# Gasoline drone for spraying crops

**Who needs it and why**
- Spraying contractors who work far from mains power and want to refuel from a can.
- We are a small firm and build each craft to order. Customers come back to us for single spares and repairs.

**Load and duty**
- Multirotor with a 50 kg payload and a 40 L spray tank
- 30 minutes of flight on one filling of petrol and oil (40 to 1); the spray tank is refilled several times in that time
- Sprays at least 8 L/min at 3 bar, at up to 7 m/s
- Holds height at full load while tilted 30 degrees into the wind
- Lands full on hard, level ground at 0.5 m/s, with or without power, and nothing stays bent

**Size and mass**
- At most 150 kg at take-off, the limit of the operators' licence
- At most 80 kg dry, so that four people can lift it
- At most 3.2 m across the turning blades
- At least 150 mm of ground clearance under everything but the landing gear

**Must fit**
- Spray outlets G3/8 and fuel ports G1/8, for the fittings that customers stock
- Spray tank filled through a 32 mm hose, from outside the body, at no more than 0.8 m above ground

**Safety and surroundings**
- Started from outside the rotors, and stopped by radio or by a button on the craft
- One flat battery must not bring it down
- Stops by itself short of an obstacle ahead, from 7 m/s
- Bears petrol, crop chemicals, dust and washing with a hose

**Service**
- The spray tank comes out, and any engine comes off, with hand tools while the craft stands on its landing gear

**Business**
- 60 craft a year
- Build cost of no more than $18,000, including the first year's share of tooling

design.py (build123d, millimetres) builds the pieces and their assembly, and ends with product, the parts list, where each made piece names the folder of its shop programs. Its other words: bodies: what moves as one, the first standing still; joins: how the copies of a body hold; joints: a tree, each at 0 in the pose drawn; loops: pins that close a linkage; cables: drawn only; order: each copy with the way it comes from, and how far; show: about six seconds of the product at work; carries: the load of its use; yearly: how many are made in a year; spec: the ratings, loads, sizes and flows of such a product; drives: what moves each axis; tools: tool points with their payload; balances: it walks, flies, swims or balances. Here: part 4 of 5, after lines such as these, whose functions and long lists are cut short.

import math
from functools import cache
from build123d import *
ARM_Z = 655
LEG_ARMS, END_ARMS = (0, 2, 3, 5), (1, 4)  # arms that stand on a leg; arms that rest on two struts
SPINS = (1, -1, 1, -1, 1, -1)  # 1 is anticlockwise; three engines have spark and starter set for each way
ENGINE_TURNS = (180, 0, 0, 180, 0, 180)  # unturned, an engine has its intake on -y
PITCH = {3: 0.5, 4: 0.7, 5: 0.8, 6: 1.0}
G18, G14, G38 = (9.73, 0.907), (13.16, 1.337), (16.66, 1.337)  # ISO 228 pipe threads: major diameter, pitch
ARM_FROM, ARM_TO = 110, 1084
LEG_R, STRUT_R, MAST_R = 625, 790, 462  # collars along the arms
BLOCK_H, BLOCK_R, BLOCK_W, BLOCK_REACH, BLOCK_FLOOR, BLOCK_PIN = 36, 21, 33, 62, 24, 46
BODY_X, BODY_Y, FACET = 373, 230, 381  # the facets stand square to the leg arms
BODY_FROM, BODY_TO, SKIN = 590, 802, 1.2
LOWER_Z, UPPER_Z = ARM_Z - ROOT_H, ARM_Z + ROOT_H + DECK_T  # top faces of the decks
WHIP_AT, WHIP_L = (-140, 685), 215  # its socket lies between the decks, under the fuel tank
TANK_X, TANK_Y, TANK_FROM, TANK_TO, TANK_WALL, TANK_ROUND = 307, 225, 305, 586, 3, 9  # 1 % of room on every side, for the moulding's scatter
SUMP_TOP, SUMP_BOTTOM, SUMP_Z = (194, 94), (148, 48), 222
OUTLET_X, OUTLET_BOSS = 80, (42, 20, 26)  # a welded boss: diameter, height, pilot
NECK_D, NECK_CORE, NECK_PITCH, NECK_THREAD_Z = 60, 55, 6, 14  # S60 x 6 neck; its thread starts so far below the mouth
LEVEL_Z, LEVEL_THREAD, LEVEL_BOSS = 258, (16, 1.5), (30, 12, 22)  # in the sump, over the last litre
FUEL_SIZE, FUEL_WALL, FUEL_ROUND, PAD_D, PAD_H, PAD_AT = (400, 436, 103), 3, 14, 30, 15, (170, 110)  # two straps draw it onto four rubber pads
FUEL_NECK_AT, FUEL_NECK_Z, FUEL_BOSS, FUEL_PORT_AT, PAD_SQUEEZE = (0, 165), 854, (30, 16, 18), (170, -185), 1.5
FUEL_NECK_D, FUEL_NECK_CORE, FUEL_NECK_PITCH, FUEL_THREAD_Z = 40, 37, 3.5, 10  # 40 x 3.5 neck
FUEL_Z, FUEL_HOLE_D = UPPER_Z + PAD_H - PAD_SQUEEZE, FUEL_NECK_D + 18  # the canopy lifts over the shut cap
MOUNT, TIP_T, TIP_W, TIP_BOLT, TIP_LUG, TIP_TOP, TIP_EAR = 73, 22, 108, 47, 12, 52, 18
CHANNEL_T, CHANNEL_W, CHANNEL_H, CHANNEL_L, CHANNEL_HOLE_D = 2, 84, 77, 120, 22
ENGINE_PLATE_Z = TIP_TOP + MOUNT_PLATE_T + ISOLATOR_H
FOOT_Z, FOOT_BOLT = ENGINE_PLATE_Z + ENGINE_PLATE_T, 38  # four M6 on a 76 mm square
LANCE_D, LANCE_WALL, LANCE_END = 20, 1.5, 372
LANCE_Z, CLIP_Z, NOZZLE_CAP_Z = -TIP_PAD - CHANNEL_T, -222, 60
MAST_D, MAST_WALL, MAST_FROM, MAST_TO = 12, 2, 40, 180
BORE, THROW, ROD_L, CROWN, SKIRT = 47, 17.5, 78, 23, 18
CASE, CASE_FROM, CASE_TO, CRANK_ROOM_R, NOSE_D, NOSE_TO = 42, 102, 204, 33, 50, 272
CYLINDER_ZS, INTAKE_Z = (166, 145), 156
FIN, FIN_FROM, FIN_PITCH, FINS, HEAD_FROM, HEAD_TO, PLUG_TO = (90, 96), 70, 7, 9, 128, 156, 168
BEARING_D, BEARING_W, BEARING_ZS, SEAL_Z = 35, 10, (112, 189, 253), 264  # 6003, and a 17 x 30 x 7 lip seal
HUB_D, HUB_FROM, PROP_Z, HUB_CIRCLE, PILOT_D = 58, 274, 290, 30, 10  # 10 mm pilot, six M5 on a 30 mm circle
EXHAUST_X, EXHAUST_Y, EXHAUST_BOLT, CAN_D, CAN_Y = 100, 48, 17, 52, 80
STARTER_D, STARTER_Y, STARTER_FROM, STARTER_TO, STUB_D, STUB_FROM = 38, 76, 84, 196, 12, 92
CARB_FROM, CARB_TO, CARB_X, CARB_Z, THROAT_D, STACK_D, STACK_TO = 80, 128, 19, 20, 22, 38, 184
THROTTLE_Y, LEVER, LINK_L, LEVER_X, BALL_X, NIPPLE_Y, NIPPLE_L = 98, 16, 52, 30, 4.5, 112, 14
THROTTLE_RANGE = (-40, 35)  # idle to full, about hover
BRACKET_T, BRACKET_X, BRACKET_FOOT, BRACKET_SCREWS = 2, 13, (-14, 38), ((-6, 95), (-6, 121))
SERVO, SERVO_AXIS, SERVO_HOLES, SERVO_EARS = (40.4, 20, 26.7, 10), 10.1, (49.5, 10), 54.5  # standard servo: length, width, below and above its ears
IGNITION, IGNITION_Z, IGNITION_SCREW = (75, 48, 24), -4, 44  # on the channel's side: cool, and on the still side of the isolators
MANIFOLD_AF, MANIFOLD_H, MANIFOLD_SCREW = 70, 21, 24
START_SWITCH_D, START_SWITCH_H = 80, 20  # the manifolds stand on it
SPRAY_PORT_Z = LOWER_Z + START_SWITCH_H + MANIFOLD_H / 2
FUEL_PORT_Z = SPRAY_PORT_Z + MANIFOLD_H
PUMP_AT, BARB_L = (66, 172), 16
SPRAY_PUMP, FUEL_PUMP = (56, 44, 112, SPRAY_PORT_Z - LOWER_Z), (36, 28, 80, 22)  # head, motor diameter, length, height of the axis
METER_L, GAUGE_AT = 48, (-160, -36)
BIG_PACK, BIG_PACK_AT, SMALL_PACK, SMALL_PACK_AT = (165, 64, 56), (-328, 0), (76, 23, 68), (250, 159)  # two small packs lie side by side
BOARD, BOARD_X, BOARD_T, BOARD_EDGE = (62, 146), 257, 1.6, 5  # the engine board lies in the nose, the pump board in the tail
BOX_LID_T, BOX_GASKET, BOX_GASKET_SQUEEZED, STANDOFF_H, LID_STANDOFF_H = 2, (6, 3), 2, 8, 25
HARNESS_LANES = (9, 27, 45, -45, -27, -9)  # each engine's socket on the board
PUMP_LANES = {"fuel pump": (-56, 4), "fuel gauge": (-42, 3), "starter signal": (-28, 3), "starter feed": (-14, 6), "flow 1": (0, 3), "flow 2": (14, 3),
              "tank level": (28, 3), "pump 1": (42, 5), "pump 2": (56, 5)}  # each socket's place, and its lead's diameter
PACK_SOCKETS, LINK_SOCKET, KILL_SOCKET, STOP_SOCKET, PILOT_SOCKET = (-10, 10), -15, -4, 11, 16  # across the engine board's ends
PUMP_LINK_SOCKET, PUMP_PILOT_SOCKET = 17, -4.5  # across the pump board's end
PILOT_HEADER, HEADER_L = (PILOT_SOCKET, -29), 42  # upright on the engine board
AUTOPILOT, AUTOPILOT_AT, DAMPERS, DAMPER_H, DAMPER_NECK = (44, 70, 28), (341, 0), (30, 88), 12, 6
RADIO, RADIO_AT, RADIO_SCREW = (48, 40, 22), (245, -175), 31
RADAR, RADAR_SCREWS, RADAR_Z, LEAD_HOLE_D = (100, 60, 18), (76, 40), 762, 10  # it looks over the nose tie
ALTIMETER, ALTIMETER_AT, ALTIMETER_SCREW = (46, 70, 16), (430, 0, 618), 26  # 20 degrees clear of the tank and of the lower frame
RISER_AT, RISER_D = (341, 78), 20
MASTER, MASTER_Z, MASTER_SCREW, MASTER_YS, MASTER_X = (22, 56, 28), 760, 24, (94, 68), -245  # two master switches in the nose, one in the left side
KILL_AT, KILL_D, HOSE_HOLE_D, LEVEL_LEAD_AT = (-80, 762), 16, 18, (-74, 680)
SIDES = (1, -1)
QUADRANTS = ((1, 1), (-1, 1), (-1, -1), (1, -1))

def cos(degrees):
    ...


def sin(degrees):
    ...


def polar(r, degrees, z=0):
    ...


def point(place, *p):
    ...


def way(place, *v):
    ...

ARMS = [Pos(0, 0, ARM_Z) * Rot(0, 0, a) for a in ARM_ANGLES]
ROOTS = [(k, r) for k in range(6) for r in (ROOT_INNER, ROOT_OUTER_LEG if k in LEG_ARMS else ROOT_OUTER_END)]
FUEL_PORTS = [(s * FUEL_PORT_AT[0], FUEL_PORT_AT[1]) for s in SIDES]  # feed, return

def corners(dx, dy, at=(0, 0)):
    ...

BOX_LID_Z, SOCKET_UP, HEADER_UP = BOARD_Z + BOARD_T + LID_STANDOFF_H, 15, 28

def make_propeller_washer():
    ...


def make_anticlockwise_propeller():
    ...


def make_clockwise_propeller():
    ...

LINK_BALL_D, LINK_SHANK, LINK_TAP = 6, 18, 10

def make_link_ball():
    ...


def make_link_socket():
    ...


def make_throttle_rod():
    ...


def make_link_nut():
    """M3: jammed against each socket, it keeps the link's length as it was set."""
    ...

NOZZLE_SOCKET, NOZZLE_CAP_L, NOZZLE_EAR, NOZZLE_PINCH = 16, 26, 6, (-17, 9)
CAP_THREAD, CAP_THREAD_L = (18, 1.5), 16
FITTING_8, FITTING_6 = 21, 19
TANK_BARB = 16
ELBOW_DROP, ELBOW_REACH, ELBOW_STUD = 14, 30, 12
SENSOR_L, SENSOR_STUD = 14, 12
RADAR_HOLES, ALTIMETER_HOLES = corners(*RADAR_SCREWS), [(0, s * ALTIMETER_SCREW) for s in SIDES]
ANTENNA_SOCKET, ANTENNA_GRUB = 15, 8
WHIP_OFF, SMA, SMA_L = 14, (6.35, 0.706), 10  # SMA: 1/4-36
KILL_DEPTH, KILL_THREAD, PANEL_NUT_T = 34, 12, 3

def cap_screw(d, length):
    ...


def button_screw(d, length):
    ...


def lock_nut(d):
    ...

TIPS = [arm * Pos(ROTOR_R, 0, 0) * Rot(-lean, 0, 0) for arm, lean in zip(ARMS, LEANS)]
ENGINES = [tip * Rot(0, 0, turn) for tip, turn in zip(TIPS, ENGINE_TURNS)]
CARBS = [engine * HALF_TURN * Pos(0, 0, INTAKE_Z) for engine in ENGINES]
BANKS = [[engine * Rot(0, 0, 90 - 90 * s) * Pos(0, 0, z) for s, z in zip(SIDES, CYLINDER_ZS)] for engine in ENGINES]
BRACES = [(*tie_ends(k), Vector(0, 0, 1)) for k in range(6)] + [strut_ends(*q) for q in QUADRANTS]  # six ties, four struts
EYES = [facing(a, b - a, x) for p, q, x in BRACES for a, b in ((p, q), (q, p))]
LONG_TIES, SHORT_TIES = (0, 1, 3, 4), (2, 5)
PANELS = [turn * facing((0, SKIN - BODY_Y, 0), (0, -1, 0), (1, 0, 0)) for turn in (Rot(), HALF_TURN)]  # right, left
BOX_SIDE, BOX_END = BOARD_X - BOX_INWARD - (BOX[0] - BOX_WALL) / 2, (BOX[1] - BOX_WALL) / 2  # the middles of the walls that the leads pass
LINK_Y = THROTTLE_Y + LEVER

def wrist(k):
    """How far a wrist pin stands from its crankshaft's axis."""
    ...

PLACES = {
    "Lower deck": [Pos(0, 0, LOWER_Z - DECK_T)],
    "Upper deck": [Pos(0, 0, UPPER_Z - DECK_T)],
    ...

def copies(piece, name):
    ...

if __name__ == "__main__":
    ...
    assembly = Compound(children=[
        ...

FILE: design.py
        *copies(lock_nut(3), "Servo nut"),  # Servo nut
        *copies(make_link_ball(), "Link ball"),  # Link ball
        *copies(cap_screw(3, 12), "Link screw"),  # Link screw
        *copies(make_link_socket(), "Link socket"),  # Link socket
        *copies(make_throttle_rod(), "Throttle rod"),  # Throttle rod
        *copies(make_link_nut(), "Link nut"),  # Link nut
        *copies(make_anticlockwise_propeller(), "Anticlockwise propeller"),  # Anticlockwise propeller
        *copies(make_clockwise_propeller(), "Clockwise propeller"),  # Clockwise propeller
        *copies(make_propeller_washer(), "Propeller washer"),  # Propeller washer
        *copies(button_screw(5, 45), "Propeller screw"),  # Propeller screw
    ])


# ================================================================ The product
def named(piece, *indices):
    """Names of a piece's copies: those given, counted from 0, or all."""
    return [f"{piece}-{i + 1}" for i in indices or range(len(PLACES[piece]))]


def on(k, *pieces, of=6):
    """The copies of these pieces that belong to arm k (or to share k of another count)."""
    return [name for piece in pieces for share in [len(PLACES[piece]) // of] for name in named(piece, *range(k * share, (k + 1) * share))]


def one(k, piece, i=0, of=6):
    return on(k, piece, of=of)[i]


def arm_copy(k):
    return f"Leg arm-{LEG_ARMS.index(k) + 1}" if k in LEG_ARMS else f"End arm-{END_ARMS.index(k) + 1}"


def saddle_copy(k):
    return f"Leg saddle-{LEG_ARMS.index(k) + 1}" if k in LEG_ARMS else f"Strut saddle-{END_ARMS.index(k) + 1}"


def propeller_copy(k):
    return f"{'Anticlockwise' if SPINS[k] > 0 else 'Clockwise'} propeller-{k // 2 + 1}"


def brace_copy(i):
    return f"Long tie-{LONG_TIES.index(i) + 1}" if i in LONG_TIES else f"Short tie-{SHORT_TIES.index(i) + 1}" if i < 6 else f"Strut-{i - 5}"


def place_of(copy):
    piece, _, number = copy.rpartition("-")
    return PLACES[piece][int(number) - 1]


def xyz(v):
    return [round(c, 5) for c in v]


def exact(v):
    """Not rounded: the axes of a closed loop must be truly parallel."""
    return list(v)


def thread(size, start, end, male=False):
    d, pitch = size if isinstance(size, tuple) else (size, PITCH[size])
    return {"male": male, "d": d, "pitch": pitch, "from": list(start), "to": list(end)}


def made(name, material, finish, **more):
    return {name: {"folder": name.lower().replace(" ", "_"), "material": material, "finish": finish, **more}}


def bought(name, what, material, finish, grams, *threads, **more):
    return {name: {"bought": what, "material": material, "finish": finish, "grams": grams, **({"threads": list(threads)} if threads else {}), **more}}


BAR, SHEET, BLACK, BRIGHT = "aluminium 6061-T6", "aluminium 5052-H32", "#1b1b1d anodised", "plain aluminium"
ENGINE = "two-stroke petrol motor, two opposed cylinders, 121 cc, 8.8 kW at 7500 rpm, with pumping diaphragm carburettor and electric starter 22 V 20 A"
SERVO_UNIT, BALL_LINK, NOZZLE = "digital servo 40 x 20, metal gears, 7.4 V, 1 N m, with clamping horn and M3 eyelets", "ball link M3, nylon socket on a 6 mm ball", "nozzle body for a 20 mm lance, with 8 mm push-in inlet and anti-drip valve"
SPRAY_PUMP_UNIT, LEAD_SEAL = "brushless diaphragm pump 24 V 60 W, 5 L/min at 3 bar, IP67, with pressure switch", "split cable entry, NBR, IP65, for a 3 mm wall"
STANDARD = {
    "Lower deck nut": "CLINCH M4", "Upper deck nut": "CLINCH M4", "Panel screw": "ISO7380 M4x8", "Stop screw": "ISO7380 M4x12", "Flange screw": "ISO4762 M5x16",
    "Flange nut": "ISO7040 M5", "Root bolt": "ISO4762 M5x30", "Rail screw": "ISO7380 M5x8", "Rail nut": "CLINCH M5",
    "Canopy screw": "ISO7380 M5x12", "Strap screw": "ISO7380 M4x8", "Manifold screw": "ISO4762 M4x70", "Pump screw": "ISO7380 M4x8", "Board screw": "ISO7380 M3x6",
    "Radio screw": "ISO7380 M4x8", "Radar screw": "ISO7380 M4x8", "Mast screw": "ISO4762 M4x20", "Collar bolt": "ISO4017 M6x40", "Tie nut": "ISO7040 M6",
    "Yoke screw": "ISO4762 M6x35", "Strut screw": "ISO4762 M6x20", "Pinch screw": "ISO4762 M6x20", "Leg bolt": "ISO4762 M5x45", "Leg nut": "ISO7040 M5",
    "Tip screw": "ISO4762 M5x25", "Lance nut": "CLINCH M4", "Channel screw": "ISO7380 M4x10", "Lance screw": "ISO7380 M4x10", "Nozzle screw": "ISO7380 M4x12",
    "Isolator bolt": "ISO4762 M6x40", "Engine bolt": "ISO4762 M6x20", "Ignition screw": "ISO7380 M4x8", "Silencer screw": "ISO4762 M5x45", "Bracket screw": "ISO4762 M3x8",
    "Servo screw": "ISO7380 M3x10", "Servo nut": "ISO10511 M3", "Link screw": "ISO4762 M3x12", "Propeller screw": "ISO7380 M5x45", "Throttle rod": "ROD M3x30",
    "Link nut": "ISO4032 M3", "Crown screw": "ISO7380 M5x10", "Root index screw": "ISO7380 M5x16", "Tip index screw": "ISO7380 M5x10", "Ignition nut": "CLINCH M4",
    "Frame bolt": "ISO4762 M5x45", "Frame nut": "ISO7040 M5", "Switch screw": "ISO7380 M3x6", "Radar bracket screw": "ISO7380 M4x12",
    "Mast grub screw": "ISO4026 M4x4", "Antenna grub screw": "ISO4026 M3x3",
}
PIECES = {name: {"bought": size, "material": "stainless steel A2", "finish": "stainless steel"}
    for name, size in STANDARD.items()} | {"Tank pad": {"bought": "FOOT 30x15"}, "Tank bumper": {"bought": "FOOT 20x10"}}
for entry in (
    *(made(n, SHEET, BLACK) for n in ("Lower deck", "Upper deck", "Right panel", "Left panel", "Nose shell", "Tail shell", "Tank rail", "Tank stop", "Tip channel",
        "Servo bracket")),
    *(made(n, SHEET, BLACK) for n in ("Fuel tank strap", "Pump battery strap", "Ignition battery strap", "Box lid", "Radar bracket")),
    *(made(n, BAR, BLACK) for n in ("Root saddle", "Root clamp", "Root flange", "Leg arm", "End arm", "Arm cap", "Collar cap", "Leg saddle", "Strut saddle", "Strut yoke",
        "Corner block", "Leg", "Leg sleeve", "Long tie", "Short tie", "Strut",
                                    "Long frame tube", "Short frame tube", "Tube eye", "Mast collar", "Mast", "Tip saddle", "Tip cap", "Lance flange", "Lance", "Propeller washer")),
    *(made(n, BAR, BRIGHT) for n in ("Mount plate", "Engine plate", "Isolator bush", "Canopy post", "Manifold lid")),
    made("Manifold", "acetal", "black plastic"),
    made("Board box", "PA12", "black plastic"),
    made("Canopy", "HDPE", "white plastic"),
    made("Spray tank", "HDPE", "white plastic"),
    made("Fuel tank", "HDPE", "#e8e4d0 plastic"),
    made("Engine board", "FR4", "green"),
    made("Pump board", "FR4", "green"),
    bought("Lower crankcase", ENGINE, "aluminium", BRIGHT, 330, *(thread(6, (*p, FOOT_Z), (*p, FOOT_Z + 16)) for p in corners(2 * FOOT_BOLT, 2 * FOOT_BOLT))),
    bought("Upper crankcase", ENGINE, "aluminium", BRIGHT, 340),
    bought("Starter", ENGINE, "aluminium", BRIGHT, 380),
    bought("Cylinder", ENGINE, "aluminium", BRIGHT, 420, *(thread(5, (EXHAUST_Y, s * EXHAUST_BOLT, EXHAUST_X), (EXHAUST_Y - 14, s * EXHAUST_BOLT, EXHAUST_X))
        for s in SIDES)),
    bought("Spark plug", ENGINE, "steel", "nickel", 30),
    bought("Bearing outer ring", ENGINE, "steel", "steel", 26),
    bought("Bearing inner ring", ENGINE, "steel", "steel", 13),
    bought("Crankshaft seal", ENGINE, "rubber FKM", "black rubber", 7),
    bought("Crankshaft", ENGINE, "steel", "steel", 640),
    bought("Propeller hub", ENGINE, "aluminium", BRIGHT, 100, *(thread(5, polar(HUB_CIRCLE / 2, a, PROP_Z), polar(HUB_CIRCLE / 2, a, PROP_Z - 13))
        for a in range(0, 360, 60))),
    bought("Connecting rod", ENGINE, "steel", "steel", 60),
    bought("Piston", ENGINE, "aluminium", BRIGHT, 85),
    bought("Reed block", ENGINE, "aluminium", BRIGHT, 70),
    bought("Intake cover", ENGINE, "aluminium", BRIGHT, 35),
    bought("Carburettor", ENGINE, "aluminium", BRIGHT, 150, *(thread(3, (*p, CARB_Z), (*p, CARB_Z - 8)) for p in BRACKET_SCREWS)),
    bought("Throttle shaft", ENGINE, "brass", "nickel", 14, thread(3, (LEVER, 0, 0), (LEVER, 0, -5))),
    bought("High silencer", "canister silencer for a 60 cc cylinder, 52 x 140", "aluminium", BRIGHT, 140),
    bought("Low silencer", "canister silencer for a 60 cc cylinder, 52 x 132, with a long outlet", "aluminium", BRIGHT, 140),
    bought("Exhaust gasket", "exhaust gasket 48 x 24 x 1, graphite on a steel core", "steel", "blackened steel", 3),
    bought("Silencer washer", "wedge-lock washer pair M5, 9 x 5.4 x 1.8", "stainless steel", "stainless steel", 0.5),
    bought("Air filter", "drum air filter with band clip, 38 mm neck", "pa6", "black plastic", 110),
    bought("Ignition module", "potted twin capacitor-discharge ignition 6 to 8.4 V 0.8 A, with speed output and servo pass-through", "aluminium", BLACK, 170),
    bought("Anticlockwise propeller", "carbon propeller 33 x 6 inch, 4 % camber, anticlockwise", "carbon fibre", "#2b2725 plastic", 330),
    bought("Clockwise propeller", "carbon propeller 33 x 6 inch, 4 % camber, clockwise", "carbon fibre", "#2b2725 plastic", 330),
    bought("Servo case", SERVO_UNIT, "pa6", "black plastic", 56),
    bought("Servo horn", SERVO_UNIT, "aluminium", BLACK, 4, thread(3, (LEVER, 0, 0), (LEVER, 0, -5))),
    bought("Link ball", BALL_LINK, "brass", "brass", 0.7),
    bought("Link socket", BALL_LINK, "pa6", "black plastic", 0.6, thread(3, (LINK_SHANK, 0, 0), (LINK_SHANK - LINK_TAP, 0, 0))),
    bought("Isolator", "grommet vibration isolator 26 x 33, 14 mm bore, FKM 60 Shore A", "rubber FKM", "black rubber", 13),
    bought("Nozzle body", NOZZLE, "acetal", "black plastic", 50, thread(4, (-1, *NOZZLE_PINCH), (-NOZZLE_EAR, *NOZZLE_PINCH)),
           thread(CAP_THREAD, (0, 0, -NOZZLE_CAP_Z - CAP_THREAD_L), (0, 0, -NOZZLE_CAP_Z), True)),
    bought("Nozzle cap", "nozzle cap M18 x 1.5 with strainer, seal and 110 degree flat-jet tip, 1.4 L/min at 3 bar", "acetal", "#14602c plastic", 16,
        thread(CAP_THREAD, (0, 0, 0), (0, 0, -CAP_THREAD_L))),
    bought("Lance clip", "tube clip 20 mm", "pa6", "black plastic", 5),
    bought("Spray fitting", "push-in fitting G1/8, 8 mm tube, straight, with O-ring face seal", "acetal", "black plastic", 6, thread(G18, (0, 0, 0), (0, 0, -6), True)),
    bought("Fuel fitting", "push-in fuel fitting G1/8, 6 mm tube, straight, with FKM O-ring face seal", "brass", "nickel", 14, thread(G18, (0, 0, 0), (0, 0, -6), True)),
    bought("Fuel coupling", "self-sealing push-in fuel coupling G1/8, 6 mm tube, with inner barb and FKM O-ring face seal", "brass", "nickel", 16,
        thread(G18, (0, 0, 0), (0, 0, -6), True)),
    bought("Fuel filter", "flat weighted fuel pick-up 14 x 7 x 20 with gauze, for a 6 x 4 hose", "brass", "brass", 9),
    bought("Filler seal", "closed-cell NBR foam ring 84 x 35.5 x 8", "foam", "black rubber", 6),
    bought("Outlet boss", "spin-weld tank boss G3/8, HDPE with a stainless insert", "HDPE", "white plastic", 38, thread(G38, (0, 0, OUTLET_BOSS[1]), (0, 0, 0))),
    bought("Level boss", "spin-weld tank boss M16 x 1.5, HDPE with a stainless insert", "HDPE", "white plastic", 16,
        thread(LEVEL_THREAD, (0, 0, LEVEL_BOSS[1]), (0, 0, -TANK_WALL))),
    bought("Fuel boss", "spin-weld tank boss G1/8, HDPE with a brass insert", "HDPE", "#e8e4d0 plastic", 17, thread(G18, (0, 0, FUEL_BOSS[1]), (0, 0, 0))),
    bought("Fuel inlet", "push-in fuel fitting G1/4, 6 mm tube, straight, with FKM O-ring face seal", "brass", "nickel", 21, thread(G14, (0, 0, 0), (0, 0, -6), True)),
    bought("Flow meter", "turbine flow meter G1/4, 10 mm tube, 0.5 to 8 L/min, 5 V, with O-ring face seal", "acetal", "black plastic", 25,
        thread(G14, (0, 0, 0), (0, 0, -6), True)),
    bought("Fuel regulator", "fuel return regulator G1/4, 0.2 bar, with FKM O-ring face seal", "aluminium", BRIGHT, 35, thread(G14, (0, 0, 0), (0, 0, -6), True)),
    bought("Tank elbow", "tank outlet elbow G3/8, 12 mm tube, with strainer and O-ring face seal", "acetal", "black plastic", 14, thread(G38, (0, 0, 0), (0, 0, -ELBOW_STUD), True)),
    bought("Tank level sensor", "optical level switch M16 x 1.5, 5 V, with O-ring face seal", "pp", "black plastic", 14,
        thread(LEVEL_THREAD, (0, 0, 0), (0, 0, -SENSOR_STUD), True)),
    bought("Fuel gauge", "hydrostatic fuel level sensor G1/8, 5 V, with FKM O-ring face seal", "stainless steel", "stainless steel", 22,
        thread(G18, (0, 0, 0), (0, 0, -SENSOR_STUD), True)),
    bought("Spray pump", SPRAY_PUMP_UNIT + ", inlet on the left", "pa6", "black plastic", 560),
    bought("Turned spray pump", SPRAY_PUMP_UNIT + ", inlet on the right", "pa6", "black plastic", 560),
    bought("Fuel pump", "brushless diaphragm fuel pump 24 V 15 W, 1.5 L/min, IP67, with filter and anti-siphon valve", "aluminium", BRIGHT, 190),
    bought("Spray tank cap", "vented tank cap S60 x 6", "HDPE", "white plastic", 40),
    bought("Fuel tank cap", "fuel cap 40 x 3.5 with a roll-over vent valve", "HDPE", "black plastic", 22),
    bought("Manifold O-ring", "O-ring 33 x 2, FKM", "rubber FKM", "black rubber", 0.7),
    bought("Starter switch", "potted six-channel solid-state switch 24 V 25 A, IP67, with electronic fuses and an enable input", "aluminium", BLACK, 160),
    bought("Pump battery", "sealed lithium battery pack 22.2 V 10 Ah, IP65, with protection board, thermistor, two leads and XT60 plug", "lithium polymer",
        "#22304a plastic", 1350),
    bought("Ignition battery", "sealed lithium battery pack 7.4 V 6 Ah, IP65, with protection board, thermistor, two leads and XT60 plug", "lithium polymer",
        "#22304a plastic", 235),
    bought("Battery pad", "self-adhesive NBR foam pad 60 x 20 x 5", "foam", "black rubber", 1),
    bought("Stop pad", "self-adhesive EPDM foam pad 60 x 12 x 7", "foam", "black rubber", 1),
    bought("Master switch", "locking toggle breaker 30 A 28 V, IP67, ignition-protected, with a capped charging socket", "pa6", "black plastic", 55,
        *(thread(3, (0, s * MASTER_SCREW, 0), (0, s * MASTER_SCREW, -7)) for s in SIDES)),
    bought("Box gasket", "self-adhesive NBR foam tape 6 x 3, 520 long", "foam", "black rubber", 2),
    bought("Harness seal", LEAD_SEAL + ", 130 wide, six leads", "rubber NBR", "black rubber", 26),
    bought("Pump lead seal", LEAD_SEAL + ", 130 wide, nine leads", "rubber NBR", "black rubber", 26),
    bought("Pump supply seal", LEAD_SEAL + ", 48 wide, one lead", "rubber NBR", "black rubber", 10),
    bought("Engine supply seal", LEAD_SEAL + ", 48 wide, two thick leads", "rubber NBR", "black rubber", 10),
    bought("Pump signal seal", LEAD_SEAL + ", 48 wide, two thin leads", "rubber NBR", "black rubber", 10),
    bought("Engine signal seal", LEAD_SEAL + ", 48 wide, four leads", "rubber NBR", "black rubber", 10),
    bought("Flight controller", "flight controller 32-bit, 5 V 2.5 W, IP65, with two supply inputs, inertial unit, barometer and compass", "aluminium",
        "#d06a18 paint", 110),
    bought("RTK receiver", "two-antenna RTK receiver 5 V 1 W, IP65", "aluminium", BLACK, 60),
    bought("Data link", "control and telemetry radio 5 V 2 W, 5 km, IP65, with kill output", "aluminium", BLACK, 60),
    bought("Obstacle radar", "obstacle radar 77 GHz, 0.2 to 10 m, 5 V 2 W", "PC", "black plastic", 110, *(thread(4, (*p, 0), (*p, 10)) for p in RADAR_HOLES)),
    bought("Terrain radar", "height radar 24 GHz, 0.2 to 10 m, 5 V 1 W", "PC", "black plastic", 60, *(thread(4, (*p, 0), (*p, 10)) for p in ALTIMETER_HOLES)),
    bought("GNSS antenna", "helical GNSS antenna for a 12 mm mast, with MMCX socket", "PC", "black plastic", 30,
        thread(3, (0, MAST_D / 2 + 3, -ANTENNA_GRUB), (0, MAST_D / 2, -ANTENNA_GRUB))),
    bought("Whip antenna", "whip antenna 900 MHz on an SMA bulkhead socket", "TPE", "black plastic", 22, thread(SMA, (0, 0, 0), (0, 0, -SMA_L), True)),
    bought("Antenna nut", "SMA bulkhead nut 1/4-36", "brass", "brass", 0.6, thread(SMA, (0, 0, 0), (0, 0, PANEL_NUT_T))),
    bought("Kill switch", "latching stop button 16 mm, 2 NC, 3 A, IP65", "pa6", "#c0281e plastic", 25, thread((KILL_D, 1), (0, 0, 0), (0, 0, -KILL_THREAD), True)),
    bought("Switch nut", "panel nut M16 x 1", "brass", "nickel", 2.8, thread((KILL_D, 1), (0, 0, 0), (0, 0, PANEL_NUT_T))),
    bought("Damper", "hollow silicone damping ball 13 x 12 for 6 mm holes, 0.6 N/mm", "silicone", "black rubber", 1),
    *(bought(name, f"hexagon standoff M3 x {high} with a stud of 6, brass", "brass", "brass", grams, thread(3, (0, 0, 0), (0, 0, -6), True),
        thread(3, (0, 0, high), (0, 0, high - 6))) for name, high, grams in (("Standoff", STANDOFF_H, 1.8), ("Lid standoff", LID_STANDOFF_H, 5.5))),
    bought("Arm grommet", "rubber grommet 76 x 70, 1.2 mm panel", "rubber NBR", "black rubber", 7),
    bought("Hose grommet", "rubber grommet 18 x 14, 1.2 mm panel", "rubber NBR", "black rubber", 1.6),
    bought("Tube grommet", "rubber grommet 20 x 16, 1.2 mm panel", "rubber NBR", "black rubber", 1.6),
    bought("Riser grommet", "rubber grommet 20 x 16, 2.5 mm panel", "rubber NBR", "black rubber", 1.5),
    bought("Lead grommet", "rubber grommet 10 x 6, 1.2 mm panel", "rubber NBR", "black rubber", 0.6),
    bought("Mast grommet", "rubber grommet 6 x 4.5, 7 mm panel", "rubber NBR", "black rubber", 0.3),
    bought("Deck edging", "rubber edge trim for 2.5 mm sheet, 530 long", "rubber NBR", "black rubber", 15),
    bought("Hose bush", "ribbed flanged nylon bush 17 x 11 x 25", "pa6", "black plastic", 4),
    bought("Foot plug", "ribbed tube plug 30 x 3", "LDPE", "black plastic", 4),
    bought("Eye pin", "slotted spring pin ISO 8752 4 x 28", "spring steel", "blackened steel", 1.8),
    bought("Block pin", "slotted spring pin ISO 8752 4 x 35", "spring steel", "blackened steel", 2.2),
):
    PIECES.update(entry)
for name in ("Panel screw", "Stop screw", "Flange screw", "Mast screw", "Collar bolt", "Tie nut", "Yoke screw", "Strut screw", "Pinch screw", "Leg bolt", "Leg nut", "Tip screw",
             "Channel screw", "Lance screw", "Nozzle screw", "Propeller screw", "Frame bolt", "Frame nut", "Isolator bolt", "Ignition screw"):
    PIECES[name]["finish"] = "blackened steel"

# ---- Bodies and joints: six rotors, each driven by two pistons, and six throttles, each a parallelogram from its servo.
# Roll, pitch and yaw are flown by the rotors' speeds, and are no joints. A rotor lifts 215 N at about 5,600 rpm and 8.1 N m (hover at 130 kg),
# 245 N at 9.4 N m (30 degrees of tilt) and 290 N at 6,400 rpm and full torque. The pilot starts the engines by radio, one after another, from outside the rotors.
BODIES, JOINTS, LOOPS, DRIVES = {"frame": named("Lower deck")}, [], [], []

for k in range(6):
    n, up, across = k + 1, exact(way(ENGINES[k])), exact(way(CARBS[k], 1, 0, 0))
    hinge = lambda name, on_body, at, axis, **more: {"name": name, "type": "hinge", "on": on_body, "moves": name, "at": exact(at), "axis": axis, **more}
    BODIES[f"rotor {n}"] = [*on(k, "Crankshaft", "Propeller hub", "Bearing inner ring", "Propeller washer", "Propeller screw"), propeller_copy(k)]
    JOINTS.append(hinge(f"rotor {n}", "frame", point(ENGINES[k], 0, 0, BEARING_ZS[1]), up))
    DRIVES.append({"joint": f"rotor {n}", "by": on(k, "Upper crankcase", "Crankshaft"), "rated": 9.5, "peak": 11.2, "speed": 45000})
    for i, bank in enumerate(BANKS[k]):
        rod, piston, pin = f"rod {n}{'ab'[i]}", f"piston {n}{'ab'[i]}", point(bank, wrist(k), 0, 0)
        BODIES[rod], BODIES[piston] = [one(k, "Connecting rod", i)], [one(k, "Piston", i)]
        JOINTS.append(hinge(rod, f"rotor {n}", place_of(BODIES[rod][0]).position, up))
        JOINTS.append({"name": piston, "type": "slide", "on": "frame", "moves": piston, "at": exact(pin), "axis": exact(way(bank, 1, 0, 0)),
            "range": [ROD_L - THROW - wrist(k), ROD_L + THROW - wrist(k)]})
        LOOPS.append({"between": [rod, piston], "at": exact(pin), "axis": up})
    BODIES[f"throttle {n}"] = [one(k, p) for p in ("Servo horn", "Link ball", "Link screw")]
    BODIES[f"link {n}"] = on(k, "Link socket", "Throttle rod", "Link nut")
    BODIES[f"butterfly {n}"] = [one(k, "Throttle shaft"), one(k, "Link ball", 1), one(k, "Link screw", 1)]
    JOINTS.append(hinge(f"throttle {n}", "frame", point(CARBS[k], BRACKET_X + SERVO[3] - 2, THROTTLE_Y, LINK_L), across, range=list(THROTTLE_RANGE)))
    JOINTS.append(hinge(f"link {n}", f"throttle {n}", point(CARBS[k], LEVER_X + BALL_X, LINK_Y, LINK_L), across))
    JOINTS.append(hinge(f"butterfly {n}", "frame", point(CARBS[k], 0, THROTTLE_Y, 0), across))
    LOOPS.append({"between": [f"link {n}", f"butterfly {n}"], "at": exact(point(CARBS[k], LEVER_X + BALL_X, LINK_Y, 0)), "axis": across})
    DRIVES.append({"joint": f"throttle {n}", "by": on(k, "Servo case", "Servo horn"), "rated": 0.35, "peak": 1, "speed": 600})

for cap, pitch in (("Spray tank cap", NECK_PITCH), ("Fuel tank cap", FUEL_NECK_PITCH)):
    BODIES[cap.lower()] = named(cap)
    JOINTS.append({"name": cap.lower(), "type": "screw", "on": "frame", "moves": cap.lower(), "at": xyz(PLACES[cap][0].position), "axis": [0, 0, 1],
                   "pitch": pitch, "range": [0, 720], "comes_out": True})  # free of its thread after two turns

# Clamp screws are tightened to 6 N m (M6), 3.5 N m (M5) and 1.8 N m (M4). The silencers' screws are locked by their washers, and those
# over canopy and box lids by a nylon patch. Every other screw that has no lock nut goes in with medium thread locker, which is not listed as a join
JOINS = [[half, arm_copy(k), "clamp"] for half, (k, _) in zip(named("Root clamp"), ROOTS)]
JOINS += [[pad, "Upper deck-1", "glue"] for pad in named("Tank pad")]
JOINS += [[pad, pack, "glue"] for pad, pack in zip(named("Battery pad"), named("Pump battery") + named("Ignition battery"))]
JOINS += [[pad, panel, "glue"] for i, panel in enumerate(("Right panel-1", "Left panel-1")) for pad in on(i, "Tank bumper", of=2)]
JOINS += [[*on(i, *pair, of=2), "glue"] for i in range(2) for pair in (("Stop pad", "Tank stop"), ("Box gasket", "Box lid"))]
for nut, sheet in (("Lower deck nut", "Lower deck"), ("Upper deck nut", "Upper deck"), ("Rail nut", "Tank rail"),
                   ("Lance nut", "Tip channel"), ("Ignition nut", "Tip channel")):
    sheets = named(sheet)  # clinched: the sheet flows into a groove of the nut
    JOINS += [[copy, host, "press"] for i, host in enumerate(sheets) for copy in on(i, nut, of=len(sheets))]
JOINS += [[boss, "Spray tank-1", "weld"] for boss in named("Outlet boss") + named("Level boss")]  # spin-welded, by friction
JOINS += [[boss, "Fuel tank-1", "weld"] for boss in named("Fuel boss")]  # spin-welded, by friction
JOINS += [["Fuel filter-1", "Fuel tank-1", "rests"]]  # it slides about the floor at the end of its hose
for k in range(6):
    JOINS += [[half, arm_copy(k), "clamp"] for half in (*on(k, "Tip cap"), saddle_copy(k))]
    JOINS += [[one(k, "Arm cap"), arm_copy(k), "glue"], [*on(k, "Lance", "Lance flange"), "glue"], [*on(k, "Nozzle body", "Lance"), "clamp"],
        [*on(k, "Lance clip", "Lance"), "clamp"],
              [*on(k, "Hose bush", "Lance flange"), "press"], [*on(k, "Air filter", "Carburettor"), "clamp"]]
for i in range(len(EYES)):
    JOINS += [[f"Tube eye-{i + 1}", brace_copy(i // 2), "glue"], [f"Eye pin-{i + 1}", f"Tube eye-{i + 1}", "press"]]
for i, (sx, _) in enumerate(QUADRANTS):
    block = f"Corner block-{i + 1}"
    JOINS += [[block, f"Leg-{i + 1}", "clamp"], [f"Foot plug-{i + 1}", f"Leg-{i + 1}", "press"], [f"Block pin-{i + 1}", block, "press"]]
    JOINS += [[f"Short frame tube-{SIDES.index(sx) + 1}", block, "glue"]]
JOINS += [[*on(i, "Mast collar", "End arm", of=2), "clamp"] for i in range(2)]


# ---- Order of assembly
# The craft is switched and charged from outside. In service, four screws free the canopy and bare the batteries and board boxes; with the fuel tank lifted,
# pumps and manifolds come out through the upper deck, and an arm's bolts are turned from above alone; four bolts from below free a power unit.
# The spray tank slides out to the right once that side's stop, two struts and long frame tube are off.
ABOVE, BELOW = (0, 0, 1), (0, 0, -1)


def put(names, direction=ABOVE, travel=150):
    return [{"put": [names] if isinstance(names, str) else names, "from": xyz(direction), "travel": travel}]


def fit(names, travel=40, axis=ABOVE):
    """Copies that come along one of their own axes, as a screw does; those that come the same way share a step."""
    steps = {}
    for name in [names] if isinstance(names, str) else names:
        steps.setdefault(tuple(xyz(way(place_of(name), *axis))), []).append(name)
    return [step for direction, same in steps.items() for step in put(same, direction, travel)]


def screw_on(cap, pitch):
    """A tank's cap, wound down its neck's thread."""
    return [{**put(cap, travel=30)[0], "lead": pitch, "at": xyz(place_of(cap).position)}]


def aside(name, steps, direction=ABOVE, travel=150):
    """A group that is built on the bench and then put on."""
    return [{"group": name, "steps": steps}, *put("@" + name, direction, travel)]


def first(*names):
    return [{"put": list(names)}]


def brace_steps(i):
    eyes = named("Tube eye", 2 * i, 2 * i + 1)
    return first(brace_copy(i)) + fit(eyes, 40, BELOW) + fit(named("Eye pin", 2 * i, 2 * i + 1))


def power_unit_steps(k):
    """An engine with its plate, silencers and throttle gear, as it is run in on the bench."""
    up, across = way(ENGINES[k]), way(CARBS[k], 1, 0, 0)
    link = first(one(k, "Throttle rod")) + fit(on(k, "Link nut"), 15, BELOW)
    link += [step for i, s in enumerate(SIDES) for step in put([one(k, "Link socket", i), one(k, "Link ball", i)], up * s, 20)]
    engine = on(k, "Lower crankcase", "Upper crankcase", "Starter", "Cylinder", "Spark plug", "Bearing outer ring", "Bearing inner ring", "Crankshaft seal", "Crankshaft",
        "Propeller hub", "Connecting rod", "Piston",
                "Reed block", "Intake cover", "Carburettor", "Throttle shaft")
    return (first(*engine) + fit(on(k, "Engine plate"), 40, BELOW) + fit(on(k, "Engine bolt")) + fit(on(k, "Isolator"), 40, BELOW) + fit(on(k, "Isolator bush"))
            + fit(on(k, "Servo bracket")) + fit(on(k, "Bracket screw"), 15) + fit(on(k, "Servo case", "Servo horn"), 35) + fit(on(k, "Servo screw"), 15)
            + fit(on(k, "Servo nut"), 15) + aside(f"throttle link {k + 1}", link, across, 15) + fit(on(k, "Link screw"), 15)
            + fit(on(k, "Exhaust gasket"), 20) + fit(on(k, "High silencer", "Low silencer"), 60, (0, 1, 0)) + fit(on(k, "Silencer washer"))
            + fit(on(k, "Silencer screw"), 80) + fit(on(k, "Air filter")))


def tip_steps(k):
    up = way(TIPS[k])
    channel = first(one(k, "Tip channel")) + fit(on(k, "Lance nut", "Ignition nut"), 15)
    lance = first(one(k, "Lance flange")) + fit(on(k, "Lance"), 40, BELOW) + fit(on(k, "Hose bush"))
    return (fit(on(k, "Tube grommet"), 20) + fit(on(k, "Arm cap"), 20) + fit(on(k, "Tip saddle"), 60) + fit(on(k, "Tip index screw"), 15)
            + fit(on(k, "Tip cap"), 60, BELOW) + fit(on(k, "Tip screw")) + aside(f"channel {k + 1}", channel, -up, 90) + fit(on(k, "Channel screw"))
            + fit(on(k, "Ignition module")) + fit(on(k, "Ignition screw"), 15) + aside(f"lance {k + 1}", lance, -up, 30) + fit(on(k, "Lance screw"))
            + fit(on(k, "Lance clip"), 180, BELOW) + fit(on(k, "Nozzle body"), 30, BELOW) + fit(on(k, "Nozzle cap"), 30, BELOW) + fit(on(k, "Nozzle screw"), 15)
            + fit(on(k, "Mount plate")) + aside(f"power unit {k + 1}", power_unit_steps(k), up, 60) + fit(on(k, "Isolator bolt"), 60))


def trestle_steps(i):
    """A short tube of the lower frame, with its two corner blocks and their legs."""
    steps = first(f"Short frame tube-{i + 1}")
    for j, (sx, sy) in enumerate(QUADRANTS):
        if sx == SIDES[i]:
            steps += put(f"Corner block-{j + 1}", (0, sy, 0), 50) + fit(f"Block pin-{j + 1}") + aside(f"leg {j + 1}", leg_steps(j), BELOW, 320)
    return steps


def long_tube_steps(i):
    """It is lifted inside its two forks, and pushed outward into them."""
    inward = -SIDES[i] * BLOCK_W
    return [{"put": [f"Long frame tube-{i + 1}"], "path": [[0, inward, 0], [0, 0, -2 * BLOCK_H]]}] + fit(on(i, "Frame bolt", of=2), 55) + fit(on(i, "Frame nut", of=2), 15)


def box_steps(i, board, *seals):
    lid = first(f"Box lid-{i + 1}") + put(f"Box gasket-{i + 1}", BELOW, 15)
    return (put(f"Board box-{i + 1}") + fit(on(i, "Standoff", of=2), 120) + put(board) + fit(on(i, "Lid standoff", of=2), 120) + put(list(seals))
            + aside(f"box lid {i + 1}", lid) + fit(on(i, "Board screw", of=2), 120))


def leg_steps(i):
    return first(f"Leg-{i + 1}") + put(f"Leg sleeve-{i + 1}", ABOVE, 380) + fit(f"Leg bolt-{i + 1}", 55) + fit(f"Leg nut-{i + 1}", 15) + fit(f"Foot plug-{i + 1}")


def panel_steps(i, panel):
    return first(panel) + fit(f"Root flange-{i + 1}") + fit(on(i, "Flange screw", of=2)) + fit(on(i, "Flange nut", of=2))


LOWER_SCREWS, UPPER_SCREWS = ([s for s in named("Panel screw") if side * (place_of(s).position.Z - ARM_Z) < 0] for side in SIDES)
ORDER = first("Lower deck-1") + fit(named("Lower deck nut"), 10)
ORDER += put(named("Root saddle")) + fit(on(0, "Crown screw", of=2), 15)
for i in range(2):
    ORDER += aside(f"rail {i + 1}", first(f"Tank rail-{i + 1}") + fit(on(i, "Rail nut", of=2), 10), BELOW)
ORDER += fit(named("Rail screw")) + fit("Starter switch-1")
ORDER += aside("spray manifold", first("Manifold-1") + fit(named("Spray fitting") + named("Flow meter"), 15) + fit("Manifold O-ring-1"))
ORDER += aside("fuel manifold", first("Manifold-2") + fit([*named("Fuel fitting"), "Fuel regulator-1", "Fuel inlet-1"], 15) + fit("Manifold O-ring-2"))
ORDER += fit("Manifold lid-1") + fit(named("Manifold screw"), 80) + put(["Spray pump-1", "Turned spray pump-1", "Fuel pump-1"]) + fit(named("Pump screw"))
ORDER += aside("right side", panel_steps(0, "Right panel-1") + fit(["Whip antenna-1", "Antenna nut-1"], 15), (0, -1, 0), 60)
ORDER += aside("left side", panel_steps(1, "Left panel-1") + fit(named("Hose grommet"), 15), (0, 1, 0), 60)
ORDER += aside("nose", first("Nose shell-1") + fit([*named("Arm grommet", 0, 3), "Lead grommet-1"], 15), (1, 0, 0))
ORDER += aside("tail", first("Tail shell-1") + fit(named("Arm grommet", 1, 2), 15), (-1, 0, 0))
ORDER += fit(LOWER_SCREWS, 15) + fit([arm_copy(k) for k in range(6)], 300)
ORDER += aside("upper deck", first("Upper deck-1") + fit(named("Upper deck nut"), 10) + fit(["Deck edging-1", "Riser grommet-1", *named("Damper")], 25)
               + fit(named("Canopy post")) + fit(on(0, "Canopy screw", of=2)) + put(named("Root clamp"), BELOW, 40)
               + fit(on(1, "Crown screw", of=2) + named("Root index screw"), 20), travel=200)
ORDER += fit(named("Root bolt"), 220) + fit(UPPER_SCREWS, 15) + fit(["Kill switch-1", "Obstacle radar-1"]) + fit(named("Master switch"), 25, BELOW)
ORDER += [{"put": ["Switch nut-1", *named("Radar screw")[:4]], "path": [[-KILL_DEPTH - 10, 0, 0], [0, 0, 120]]}]
ORDER += fit(named("Switch screw"), 15) + put(named("Tank pad")) + fit(named("Tank bumper"), 15, BELOW)
ORDER += aside("height radar", first("Radar bracket-1") + fit("Terrain radar-1") + fit(named("Radar screw")[4:]), (1, 0, 0), 40) + fit(named("Radar bracket screw"), 15)
ORDER += aside("fuel tank", first("Fuel tank-1") + fit(named("Fuel boss"), 15) + fit([*named("Fuel coupling"), "Fuel gauge-1"], 25) + put(["Fuel filter-1", "Filler seal-1"]))
ORDER += screw_on("Fuel tank cap-1", FUEL_NECK_PITCH) + put(named("Fuel tank strap"))
ORDER += put(["Pump battery-1", "Ignition battery-1"]) + put("Ignition battery-2") + put(named("Battery pad")) + put(["Pump battery strap-1", "Ignition battery strap-1"])
ORDER += fit(named("Strap screw"), 130) + put(["Flight controller-1", "RTK receiver-1", "Data link-1"]) + fit(named("Radio screw"), 120)
ORDER += box_steps(0, "Engine board-1", "Harness seal-1", "Engine supply seal-1", "Engine signal seal-1")
ORDER += box_steps(1, "Pump board-1", "Pump lead seal-1", "Pump supply seal-1", "Pump signal seal-1")
ORDER += fit(named("Mast collar"), 640, (1, 0, 0)) + fit(named("Mast screw")) + fit(named("Mast grommet")) + fit(named("Mast")) + fit(named("GNSS antenna"))
ORDER += fit(named("Mast grub screw") + named("Antenna grub screw"), 15)
ORDER += put([saddle_copy(k) for k in range(6)], BELOW, 60) + put(named("Collar cap"), travel=60) + fit(named("Collar bolt"), 45)
for i in range(6):
    ORDER += aside(f"tie {i + 1}", brace_steps(i), travel=60) + fit(on(i, "Tie nut"), 15)
ORDER += put(named("Strut yoke"), BELOW, 40) + fit(named("Yoke screw"))
for i in range(2):
    ORDER += aside(f"trestle {i + 1}", trestle_steps(i), BELOW, 100)
ORDER += fit(named("Leg bolt")[4:], 55) + fit(named("Leg nut")[4:], 15) + long_tube_steps(0)
ORDER += aside("spray tank", first("Spray tank-1") + fit(named("Outlet boss") + named("Level boss"), 15)
               + fit(named("Tank elbow") + named("Tank level sensor"), 20) + screw_on("Spray tank cap-1", NECK_PITCH), (0, -1, 0), 500)
for i in range(2):
    ORDER += aside(f"stop {i + 1}", first(f"Tank stop-{i + 1}") + fit(f"Stop pad-{i + 1}", 15), way(PANELS[i]), 15)
ORDER += fit(named("Stop screw"), 15) + long_tube_steps(1) + fit(named("Pinch screw"))
for i in range(6, 10):
    ORDER += aside(f"strut {i - 5}", brace_steps(i), BRACES[i][2], 25) + fit(on(i - 6, "Strut screw", of=4), 25)
for k in range(6):
    ORDER += tip_steps(k)
ORDER += put("Canopy-1", travel=120) + fit(on(1, "Canopy screw", of=2))
for k in range(6):
    ORDER += fit(propeller_copy(k), 50) + fit(on(k, "Propeller washer")) + fit(on(k, "Propeller screw"), 55)


# ---- Hoses and leads
# Hoses are soft nylon 12 tube, and end here at the mouths of their fittings. Each lead ends in a keyed plug and is tied down every 100 mm; neither is drawn
def cable(d, finish, *corners_):
    """Straight runs through the corners, bent at three diameters' radius or a little more."""
    p = [Vector(*c) if isinstance(c, tuple) else c for c in corners_]
    runs = [(b - a).normalized() for a, b in zip(p, p[1:])]
    through = [(p[0], runs[0])]
    for corner, before, after in zip(p[1:], runs, runs[1:]):
        back = max(3.05 * d * math.tan(math.radians(before.get_angle(after)) / 2), d / 2)
        through += [(corner - before * back, before), (corner + after * back, after)]
    return {"d": d, "finish": finish, "through": [["frame", xyz(at), xyz(heading)] for at, heading in (*through, (p[-1], runs[-1]))]}


def within(place, *points):
    return [point(place, *p) for p in points]


def from_board(side, lane, z):
    """Out of the nose (1) or tail (-1) box's inner wall, and down under the fuel tank."""
    return [(side * (BOARD_X - BOARD[0] / 2), lane, SOCKET_Z), (side * (BOX_SIDE - 5), lane, SOCKET_Z), (side * (BOX_SIDE - 21), lane, z)]


def from_pump_board(name, z=None):
    return from_board(-1, PUMP_LANES[name][0], z or LANE_Z)


def pump_lead(name, *corners_):
    return cable(PUMP_LANES[name][1], LEAD, *corners_)


def from_end(box, x, y, z=None):
    """Out of an end wall of the nose (1) or tail (-1) box, as far as y."""
    return [(box * BOARD_X + x, math.copysign(BOARD[1] / 2, y), z or SOCKET_Z), (box * BOARD_X + x, y, z or SOCKET_Z)]


def from_ignition(x):
    """Out of an ignition's top, and up past the mount plate's edge."""
    return [(x, IGNITION_Y - 4, IGNITION_TOP), (x, -MOUNT + 1, TIP_TOP - 4)]


LEAD, FUEL_HOSE, SPRAY_HOSE = "black rubber", "#3a3a30 plastic", "#202428 plastic"
SOCKET_Z, LANE_Z, LOW_LANE_Z, HUB_LANE_Z, GAP_Z = UPPER_Z + SOCKET_UP, UPPER_Z + 9.5, UPPER_Z + 4.5, UPPER_Z - 18, ENGINE_PLATE_Z - 12
IGNITION_Y, IGNITION_TOP, START_Z = -(CHANNEL_W + IGNITION[2]) / 2, IGNITION_Z + IGNITION[1] / 2, LOWER_Z + START_SWITCH_H / 2
DIVES = {9: (30, 22, 40), 27: (0, 0, 70), 45: (-10, -60, 38)}  # by lane: where a harness leaves the upper deck, and where it levels out below
GAP_MOUTH = PUMP_AT[0] * sin(60) / cos(60)  # hoses reach the manifolds between two root clamps
CABLES = []
for k in range(6):
    lane, turn, engine = HARNESS_LANES[k], cos(ENGINE_TURNS[k]), ENGINES[k]
    dive, x, y = DIVES[abs(lane)]
    plug_x, far, near = PLUG_TO - 6, 3.2 * turn, -3.2 * turn  # harness, fuel hose and starter lead leave the arm through one grommet
    CABLES += [
        cable(6, LEAD, *from_board(1, lane, LANE_Z), (dive, lane, LANE_Z), (x, math.copysign(y, lane), HUB_LANE_Z), *within(ARMS[k], (ARM_FROM - 5, 0, 24), (300, 0, 24)),
              *within(engine, (-450 * turn, -16, 12), (-200 * turn, -10, 3), (-60 * turn, -2, 3), (far, -2, 3), (far, -2, TIP_TOP - 4), (far, IGNITION_Y, TIP_TOP - 4),
                      (far, IGNITION_Y, IGNITION_TOP))),
        cable(6, FUEL_HOSE, *within(ARMS[k], (MANIFOLD_AF / 2 + FITTING_6, 0, FUEL_PORT_Z - ARM_Z), (300, 0, FUEL_PORT_Z - ARM_Z)),
              *within(engine, (-200 * turn, -2, 11), (near, -2, 11), (near, -2, GAP_Z), (0, -NIPPLE_Y, GAP_Z), (0, -NIPPLE_Y, INTAKE_Z - CARB_Z - NIPPLE_L))),
        cable(8, SPRAY_HOSE, point(ARMS[k], MANIFOLD_AF / 2 + FITTING_8, 0, SPRAY_PORT_Z - ARM_Z), point(ARMS[k], 300, 0, SPRAY_PORT_Z - ARM_Z),
              *within(TIPS[k], (-200, 0, -10), (0, 0, -10), (0, 0, -LANCE_END - 8))),
        cable(6, LEAD, *within(ARMS[k], *((r, 0, START_Z - ARM_Z) for r in (START_SWITCH_D / 2, 60)), (ARM_FROM - 15, 0, -26), (300, 0, -26)),
              *within(engine, (-450 * turn, 18, -14), (-200 * turn, 10, 6), (-60 * turn, 3.8, 6), (0, 3.8, 6), (0, 3.8, GAP_Z), (0, STARTER_Y, GAP_Z),
                      (0, STARTER_Y, STARTER_FROM))),
        cable(5, LEAD, *within(engine, *from_ignition(29), (29, -MOUNT, 100), (plug_x, -62, CYLINDER_ZS[0]), (plug_x, -6, CYLINDER_ZS[0]))),
        cable(5, LEAD, *within(engine, (-29, IGNITION_Y - 4, IGNITION_TOP), (-29, -MOUNT - 8, GAP_Z), (-70, -30, GAP_Z), (-plug_x, 0, GAP_Z), (-plug_x, 0, CYLINDER_ZS[1] - 6))),
        cable(2.5, LEAD, *within(engine, *from_ignition(21), (21, -MOUNT + 1, 70), (35, -56, 120), (35, -56, 214), (0, -NOSE_D / 2 - 5, 228),
                                 (0, -NOSE_D / 2 - 2, NOSE_TO - 14))),
        cable(3, LEAD, *within(engine, *from_ignition(13), (13, -MOUNT + 1, 100), (28, -66, 128), (28, -66, 196)),
              *within(CARBS[k], (BRACKET_X - 22.7, 66, LINK_L), (BRACKET_X - 22.7, THROTTLE_Y - SERVO_AXIS, LINK_L))),
    ]
for s, name in zip(SIDES, "12"):
    x, y = s * PUMP_AT[0], PUMP_AT[1]
    barb, elbow, meter = SPRAY_PUMP[0] / 2 + BARB_L, SUMP_Z - OUTLET_BOSS[1] - ELBOW_DROP, polar(MANIFOLD_AF / 2 + 30, 90 - 30 * s)
    lane, motor, socket_y = PUMP_LANES["pump " + name][0], (s * (PUMP_AT[0] + 85), y), RADIO_AT[1] + 13 - 2.5 * s
    CABLES += [
        cable(12, SPRAY_HOSE, (s * OUTLET_X, ELBOW_REACH, elbow), (s * OUTLET_X, 62, elbow), (x, SUMP_TOP[1] + 23, TANK_FROM - 12), (x, BODY_Y + 42, TANK_FROM - 12),
            (x, BODY_Y + 42, SPRAY_PORT_Z), (x, y + barb, SPRAY_PORT_Z)),
        cable(10, SPRAY_HOSE, (x, y - barb, SPRAY_PORT_Z), (x, GAP_MOUTH, SPRAY_PORT_Z), polar(MANIFOLD_AF / 2 + METER_L, 90 - 30 * s, SPRAY_PORT_Z)),
        pump_lead("pump " + name, *from_pump_board("pump " + name), (-140 + 10 * s, lane, LANE_Z), (-140 + 10 * s, 138, LANE_Z),
                  *([(110, 138, LANE_Z)] if s > 0 else []), (*motor, LANE_Z), (*motor, LOWER_Z + SPRAY_PUMP[3] + SPRAY_PUMP[1] / 2)),
        pump_lead("flow " + name, *from_pump_board("flow " + name), (-160, PUMP_LANES["flow " + name][0], LOW_LANE_Z), (-92, PUMP_LANES["flow " + name][0], LOW_LANE_Z),
                  *([(-20, 5, LOW_LANE_Z - 8)] if s > 0 else []), (meter.X, meter.Y, LOW_LANE_Z - 8 * (s > 0)), (meter.X, meter.Y, SPRAY_PORT_Z + 10)),
        cable(3, LEAD, *within(ARMS[END_ARMS[SIDES.index(s)]], (MAST_R, 0, MAST_TO), (MAST_R, 0, 16), (400, 14, 14), (72, 14, 14), (72, 14, LOW_LANE_Z - ARM_Z)),
              *([(45, 45, LOW_LANE_Z)] if s > 0 else []), (85, -66 + 3 * s, LOW_LANE_Z), (130 + 2.5 * s, -85 + 2.5 * s, LOW_LANE_Z), (145 + 2.5 * s, socket_y + 5 * s, LOW_LANE_Z), (190, socket_y + 5 * s, LOW_LANE_Z),
              (208, socket_y + 5 * s, LANE_Z), (RADIO_AT[0] - RADIO[0] / 2, socket_y + 5 * s, LANE_Z)),
    ]
FEED, RETURN = FUEL_PORTS
MOUTH_Z, FUEL_AXIS_Z, LOOP_Z = FUEL_Z - FUEL_BOSS[1], LOWER_Z + FUEL_PUMP[3], LOWER_Z + 12
FUEL_PUMP_AT, FUEL_FLOOR, (LEAD_X, LEAD_Z) = (PUMP_AT[0], -PUMP_AT[1]), FUEL_Z + FUEL_WALL, LEVEL_LEAD_AT
PILOT_X, PILOT_Z, PILOT_END = AUTOPILOT_AT[0], UPPER_Z + HEADER_UP, AUTOPILOT[1] / 2
LINK_LANE, PUMP_LANE, KILL_LANE, RADIO_LANE = -131, -137, -143, -149  # from tail to nose, under the fuel tank
LINK_FACE, WHIP_Y = RADIO[0] / 2 - RADIO_AT[0], SMA_L - BODY_Y
NOSE_SWITCHES, SIDE_SWITCH = BODY_X - SKIN - MASTER[2], BODY_Y - SKIN - MASTER[2]  # their backs
SWITCH_OUT_Z = MASTER_Z - 18


def along_lane(y):
    return [(side * (BOX_SIDE - 10), y, LANE_Z) for side in (-1, 1)]


def to_starter_switch(name, y):
    lane, d = PUMP_LANES[name]
    x = 3 * d + 2 - BOX_SIDE
    return pump_lead(name, from_pump_board(name)[0], (x, lane, SOCKET_Z), (x, lane, START_Z), (-140, y, START_Z), (-START_SWITCH_D / 2, y, START_Z))


CABLES += [
    cable(6, FUEL_HOSE, (*FEED, MOUTH_Z + TANK_BARB), (*FEED, FUEL_FLOOR + 28), (-60, -120, FUEL_FLOOR + 4), (-60, 60, FUEL_FLOOR + 4),
          *within(PLACES["Fuel filter"][0], (0, 0, -55), (0, 0, 0))),  # soft, and long enough to be drawn out of the neck
    # Feed and return each lie in a loop, so that the tank lifts far enough for a hand to reach its couplings.
    cable(6, FUEL_HOSE, (*FEED, MOUTH_Z - FITTING_6), (*FEED, LOOP_Z), (135, -213, LOOP_Z), (135, -213, 688), (*FUEL_PUMP_AT, 688),
          (*FUEL_PUMP_AT, FUEL_AXIS_Z + FUEL_PUMP[0] / 2 + BARB_L)),
    cable(6, FUEL_HOSE, (PUMP_AT[0], FUEL_PUMP[0] / 2 + BARB_L - PUMP_AT[1], FUEL_AXIS_Z), (PUMP_AT[0], -GAP_MOUTH, FUEL_AXIS_Z), polar(80, 300, FUEL_PORT_Z),
        polar(MANIFOLD_AF / 2 + FITTING_6, 300, FUEL_PORT_Z)),
    cable(6, FUEL_HOSE, polar(MANIFOLD_AF / 2 + METER_L, 240, FUEL_PORT_Z), (-PUMP_AT[0], -GAP_MOUTH, FUEL_PORT_Z), (-PUMP_AT[0], -205, FUEL_PORT_Z),
          (-125, -212, LOOP_Z), (*RETURN, LOOP_Z), (*RETURN, MOUTH_Z - FITTING_6)),
    # From the pump board: fuel pump, fuel gauge, level switch, and the starter switch's feed and signal
    pump_lead("fuel pump", *from_pump_board("fuel pump"), (-165, -70, LANE_Z), (-110, -112, LANE_Z), (80, -112, LANE_Z), (112, -122, LOW_LANE_Z - 0.5),
              (125, -PUMP_AT[1], LOW_LANE_Z - 0.5), (125, -PUMP_AT[1], FUEL_AXIS_Z + FUEL_PUMP[1] / 2)),
    pump_lead("fuel gauge", from_pump_board("fuel gauge")[0], (-194, PUMP_LANES["fuel gauge"][0], SOCKET_Z), (-194, PUMP_LANES["fuel gauge"][0], 670), (*GAUGE_AT, 670),
              (*GAUGE_AT, MOUTH_Z - SENSOR_L)),
    pump_lead("tank level", *from_pump_board("tank level"), (-110, PUMP_LANES["tank level"][0], LANE_Z), (-100, 80, LANE_Z), (-68, 105, LOW_LANE_Z), (LEAD_X, 170, LOW_LANE_Z),
              (LEAD_X, 170, LEAD_Z), (LEAD_X, BODY_Y + 42, LEAD_Z), (LEAD_X - 6, BODY_Y + 42, LEAD_Z - 30), (LEAD_X - 6, BODY_Y + 42, TANK_FROM - 25),
              (LEAD_X - 6, 140, TANK_FROM - 25), (-30, 140, TANK_FROM - 45), *within(PLACES["Tank level sensor"][0], (0, 0, SENSOR_L + 25), (0, 0, SENSOR_L))),
    to_starter_switch("starter feed", 3),
    to_starter_switch("starter signal", -6),
    # From tail to nose: ARM between the boards, pump board to controller, the radio's kill output to the engine board, radio to controller
    cable(4, LEAD, *from_end(-1, PUMP_LINK_SOCKET, LINK_LANE), *along_lane(LINK_LANE), *reversed(from_end(1, LINK_SOCKET, LINK_LANE))),
    cable(5, LEAD, *from_end(-1, PUMP_PILOT_SOCKET, PUMP_LANE), *along_lane(PUMP_LANE), (230, PUMP_LANE, PILOT_Z), (265, KILL_LANE, PILOT_Z), (300, KILL_LANE, PILOT_Z),
          (PILOT_X - 7, -118, PILOT_Z), (PILOT_X - 7, -PILOT_END, PILOT_Z)),
    cable(4, LEAD, (LINK_FACE, RADIO_AT[1] + 16, LANE_Z), (-212, RADIO_AT[1] + 16, LANE_Z), *along_lane(KILL_LANE), *reversed(from_end(1, KILL_SOCKET, KILL_LANE))),
    cable(4, LEAD, (LINK_FACE, RADIO_AT[1] + 8, LANE_Z), (-210, RADIO_AT[1] + 8, LANE_Z), (-190, RADIO_LANE, LANE_Z), along_lane(RADIO_LANE)[1], (230, RADIO_LANE, PILOT_Z),
          (303, RADIO_LANE, PILOT_Z), (PILOT_X + 1, -121, PILOT_Z), (PILOT_X + 1, -PILOT_END, PILOT_Z)),
    cable(3, LEAD, (LINK_FACE, RADIO_AT[1] - 12, LANE_Z), (-210, RADIO_AT[1] - 12, LANE_Z), (-190, WHIP_Y + 14, LANE_Z), (WHIP_AT[0], WHIP_Y + 14, LANE_Z),
          (WHIP_AT[0], WHIP_Y + 14, WHIP_AT[1]), (WHIP_AT[0], WHIP_Y, WHIP_AT[1])),
    # In the nose: RTK receiver, engine board, stop button and both radars
    cable(4, LEAD, (RADIO_AT[0] + RADIO[0] / 2, RADIO_AT[1] + 12, SOCKET_Z), (304, RADIO_AT[1] + 12, SOCKET_Z), (PILOT_X + 9, -124, PILOT_Z), (PILOT_X + 9, -PILOT_END, PILOT_Z)),
    cable(6, LEAD, (BOARD_X + PILOT_SOCKET, PILOT_HEADER[1] - HEADER_L / 2, PILOT_Z), (BOARD_X + PILOT_SOCKET, -118, PILOT_Z), (PILOT_X - 16, -118, PILOT_Z), (PILOT_X - 16, -PILOT_END, PILOT_Z)),
    cable(4, LEAD, *from_end(1, STOP_SOCKET, -109), (308, -105, SOCKET_Z), (308, *KILL_AT), (BODY_X - KILL_DEPTH, *KILL_AT)),
    cable(4, LEAD, (BODY_X, 0, RADAR_Z), (PILOT_X, 0, RADAR_Z), (PILOT_X, 0, UPPER_Z + DAMPER_H + AUTOPILOT[2])),
    cable(4, LEAD, ALTIMETER_AT, (ALTIMETER_AT[0], 0, ARM_Z), (RISER_AT[0] - 3, 0, ARM_Z), (RISER_AT[0] - 3, RISER_AT[1], ARM_Z), (RISER_AT[0] - 3, RISER_AT[1], PILOT_Z),
          (RISER_AT[0] - 3, PILOT_END, PILOT_Z)),
    # From each master switch to its board, in two cores
    cable(6, LEAD, *from_end(1, PACK_SOCKETS[0], 114), (275, 114, SWITCH_OUT_Z), (305, 114, SWITCH_OUT_Z), (325, MASTER_YS[0], SWITCH_OUT_Z), (NOSE_SWITCHES, MASTER_YS[0], SWITCH_OUT_Z)),
    cable(6, LEAD, *from_end(1, PACK_SOCKETS[1], 114), (308, 114, SOCKET_Z), (308, MASTER_YS[1], SWITCH_OUT_Z), (NOSE_SWITCHES, MASTER_YS[1], SWITCH_OUT_Z)),
    cable(6, LEAD, *from_end(-1, 0, 125), (MASTER_X, 175, SWITCH_OUT_Z), (MASTER_X, SIDE_SWITCH, SWITCH_OUT_Z)),
]
for s, colour in zip(SIDES, ("red plastic", LEAD)):  # both leads of each pack, to its master switch
    z, pack_y, big_x = MASTER_Z + 3 * s, SMALL_PACK_AT[1] - SMALL_PACK[0] / 2, BIG_PACK_AT[0] + 27
    CABLES.append(cable(3.5, colour, (big_x, BIG_PACK[0] / 2, z - 12), (big_x, 105, z - 12), (MASTER_X, 120, z), (MASTER_X, SIDE_SWITCH, z)))
    for side, y in zip(SIDES, MASTER_YS):
        x = SMALL_PACK_AT[0] + side * (SMALL_PACK[1] - 5)
        CABLES.append(cable(3.5, colour, (x, pack_y, z), (x, y, z), (NOSE_SWITCHES, y, z)))


def flow(of, bar, bore, inlet, outlet):
    return {"of": of, "bar": bar, "bore": bore, "in": xyz(inlet), "out": xyz(outlet)}


# Only the manifolds are listed: the hoses on to tanks, nozzles and carburettors are among the cables
FLOWS = [flow("water", 3, 2.5, point(PLACES["Flow meter"][k % 2], 0, 0, METER_L - 2), point(PLACES["Spray fitting"][k], 0, 0, FITTING_8 - 2)) for k in range(6)]
FLOWS += [flow("petrol", 0.2, 2, point(PLACES["Fuel inlet"][0], 0, 0, FITTING_6 - 2), point(place, 0, 0, reach - 2))
          for place, reach in (*((place, FITTING_6) for place in PLACES["Fuel fitting"][:6]), (PLACES["Fuel regulator"][0], METER_L))]


def flying(throttle, turns, seconds):
    moves = {f"rotor {k + 1}": SPINS[k] * 360 * turns for k in range(6)} | {f"throttle {k + 1}": throttle for k in range(6)}
    return {"move": moves, "seconds": seconds, "steady": True}
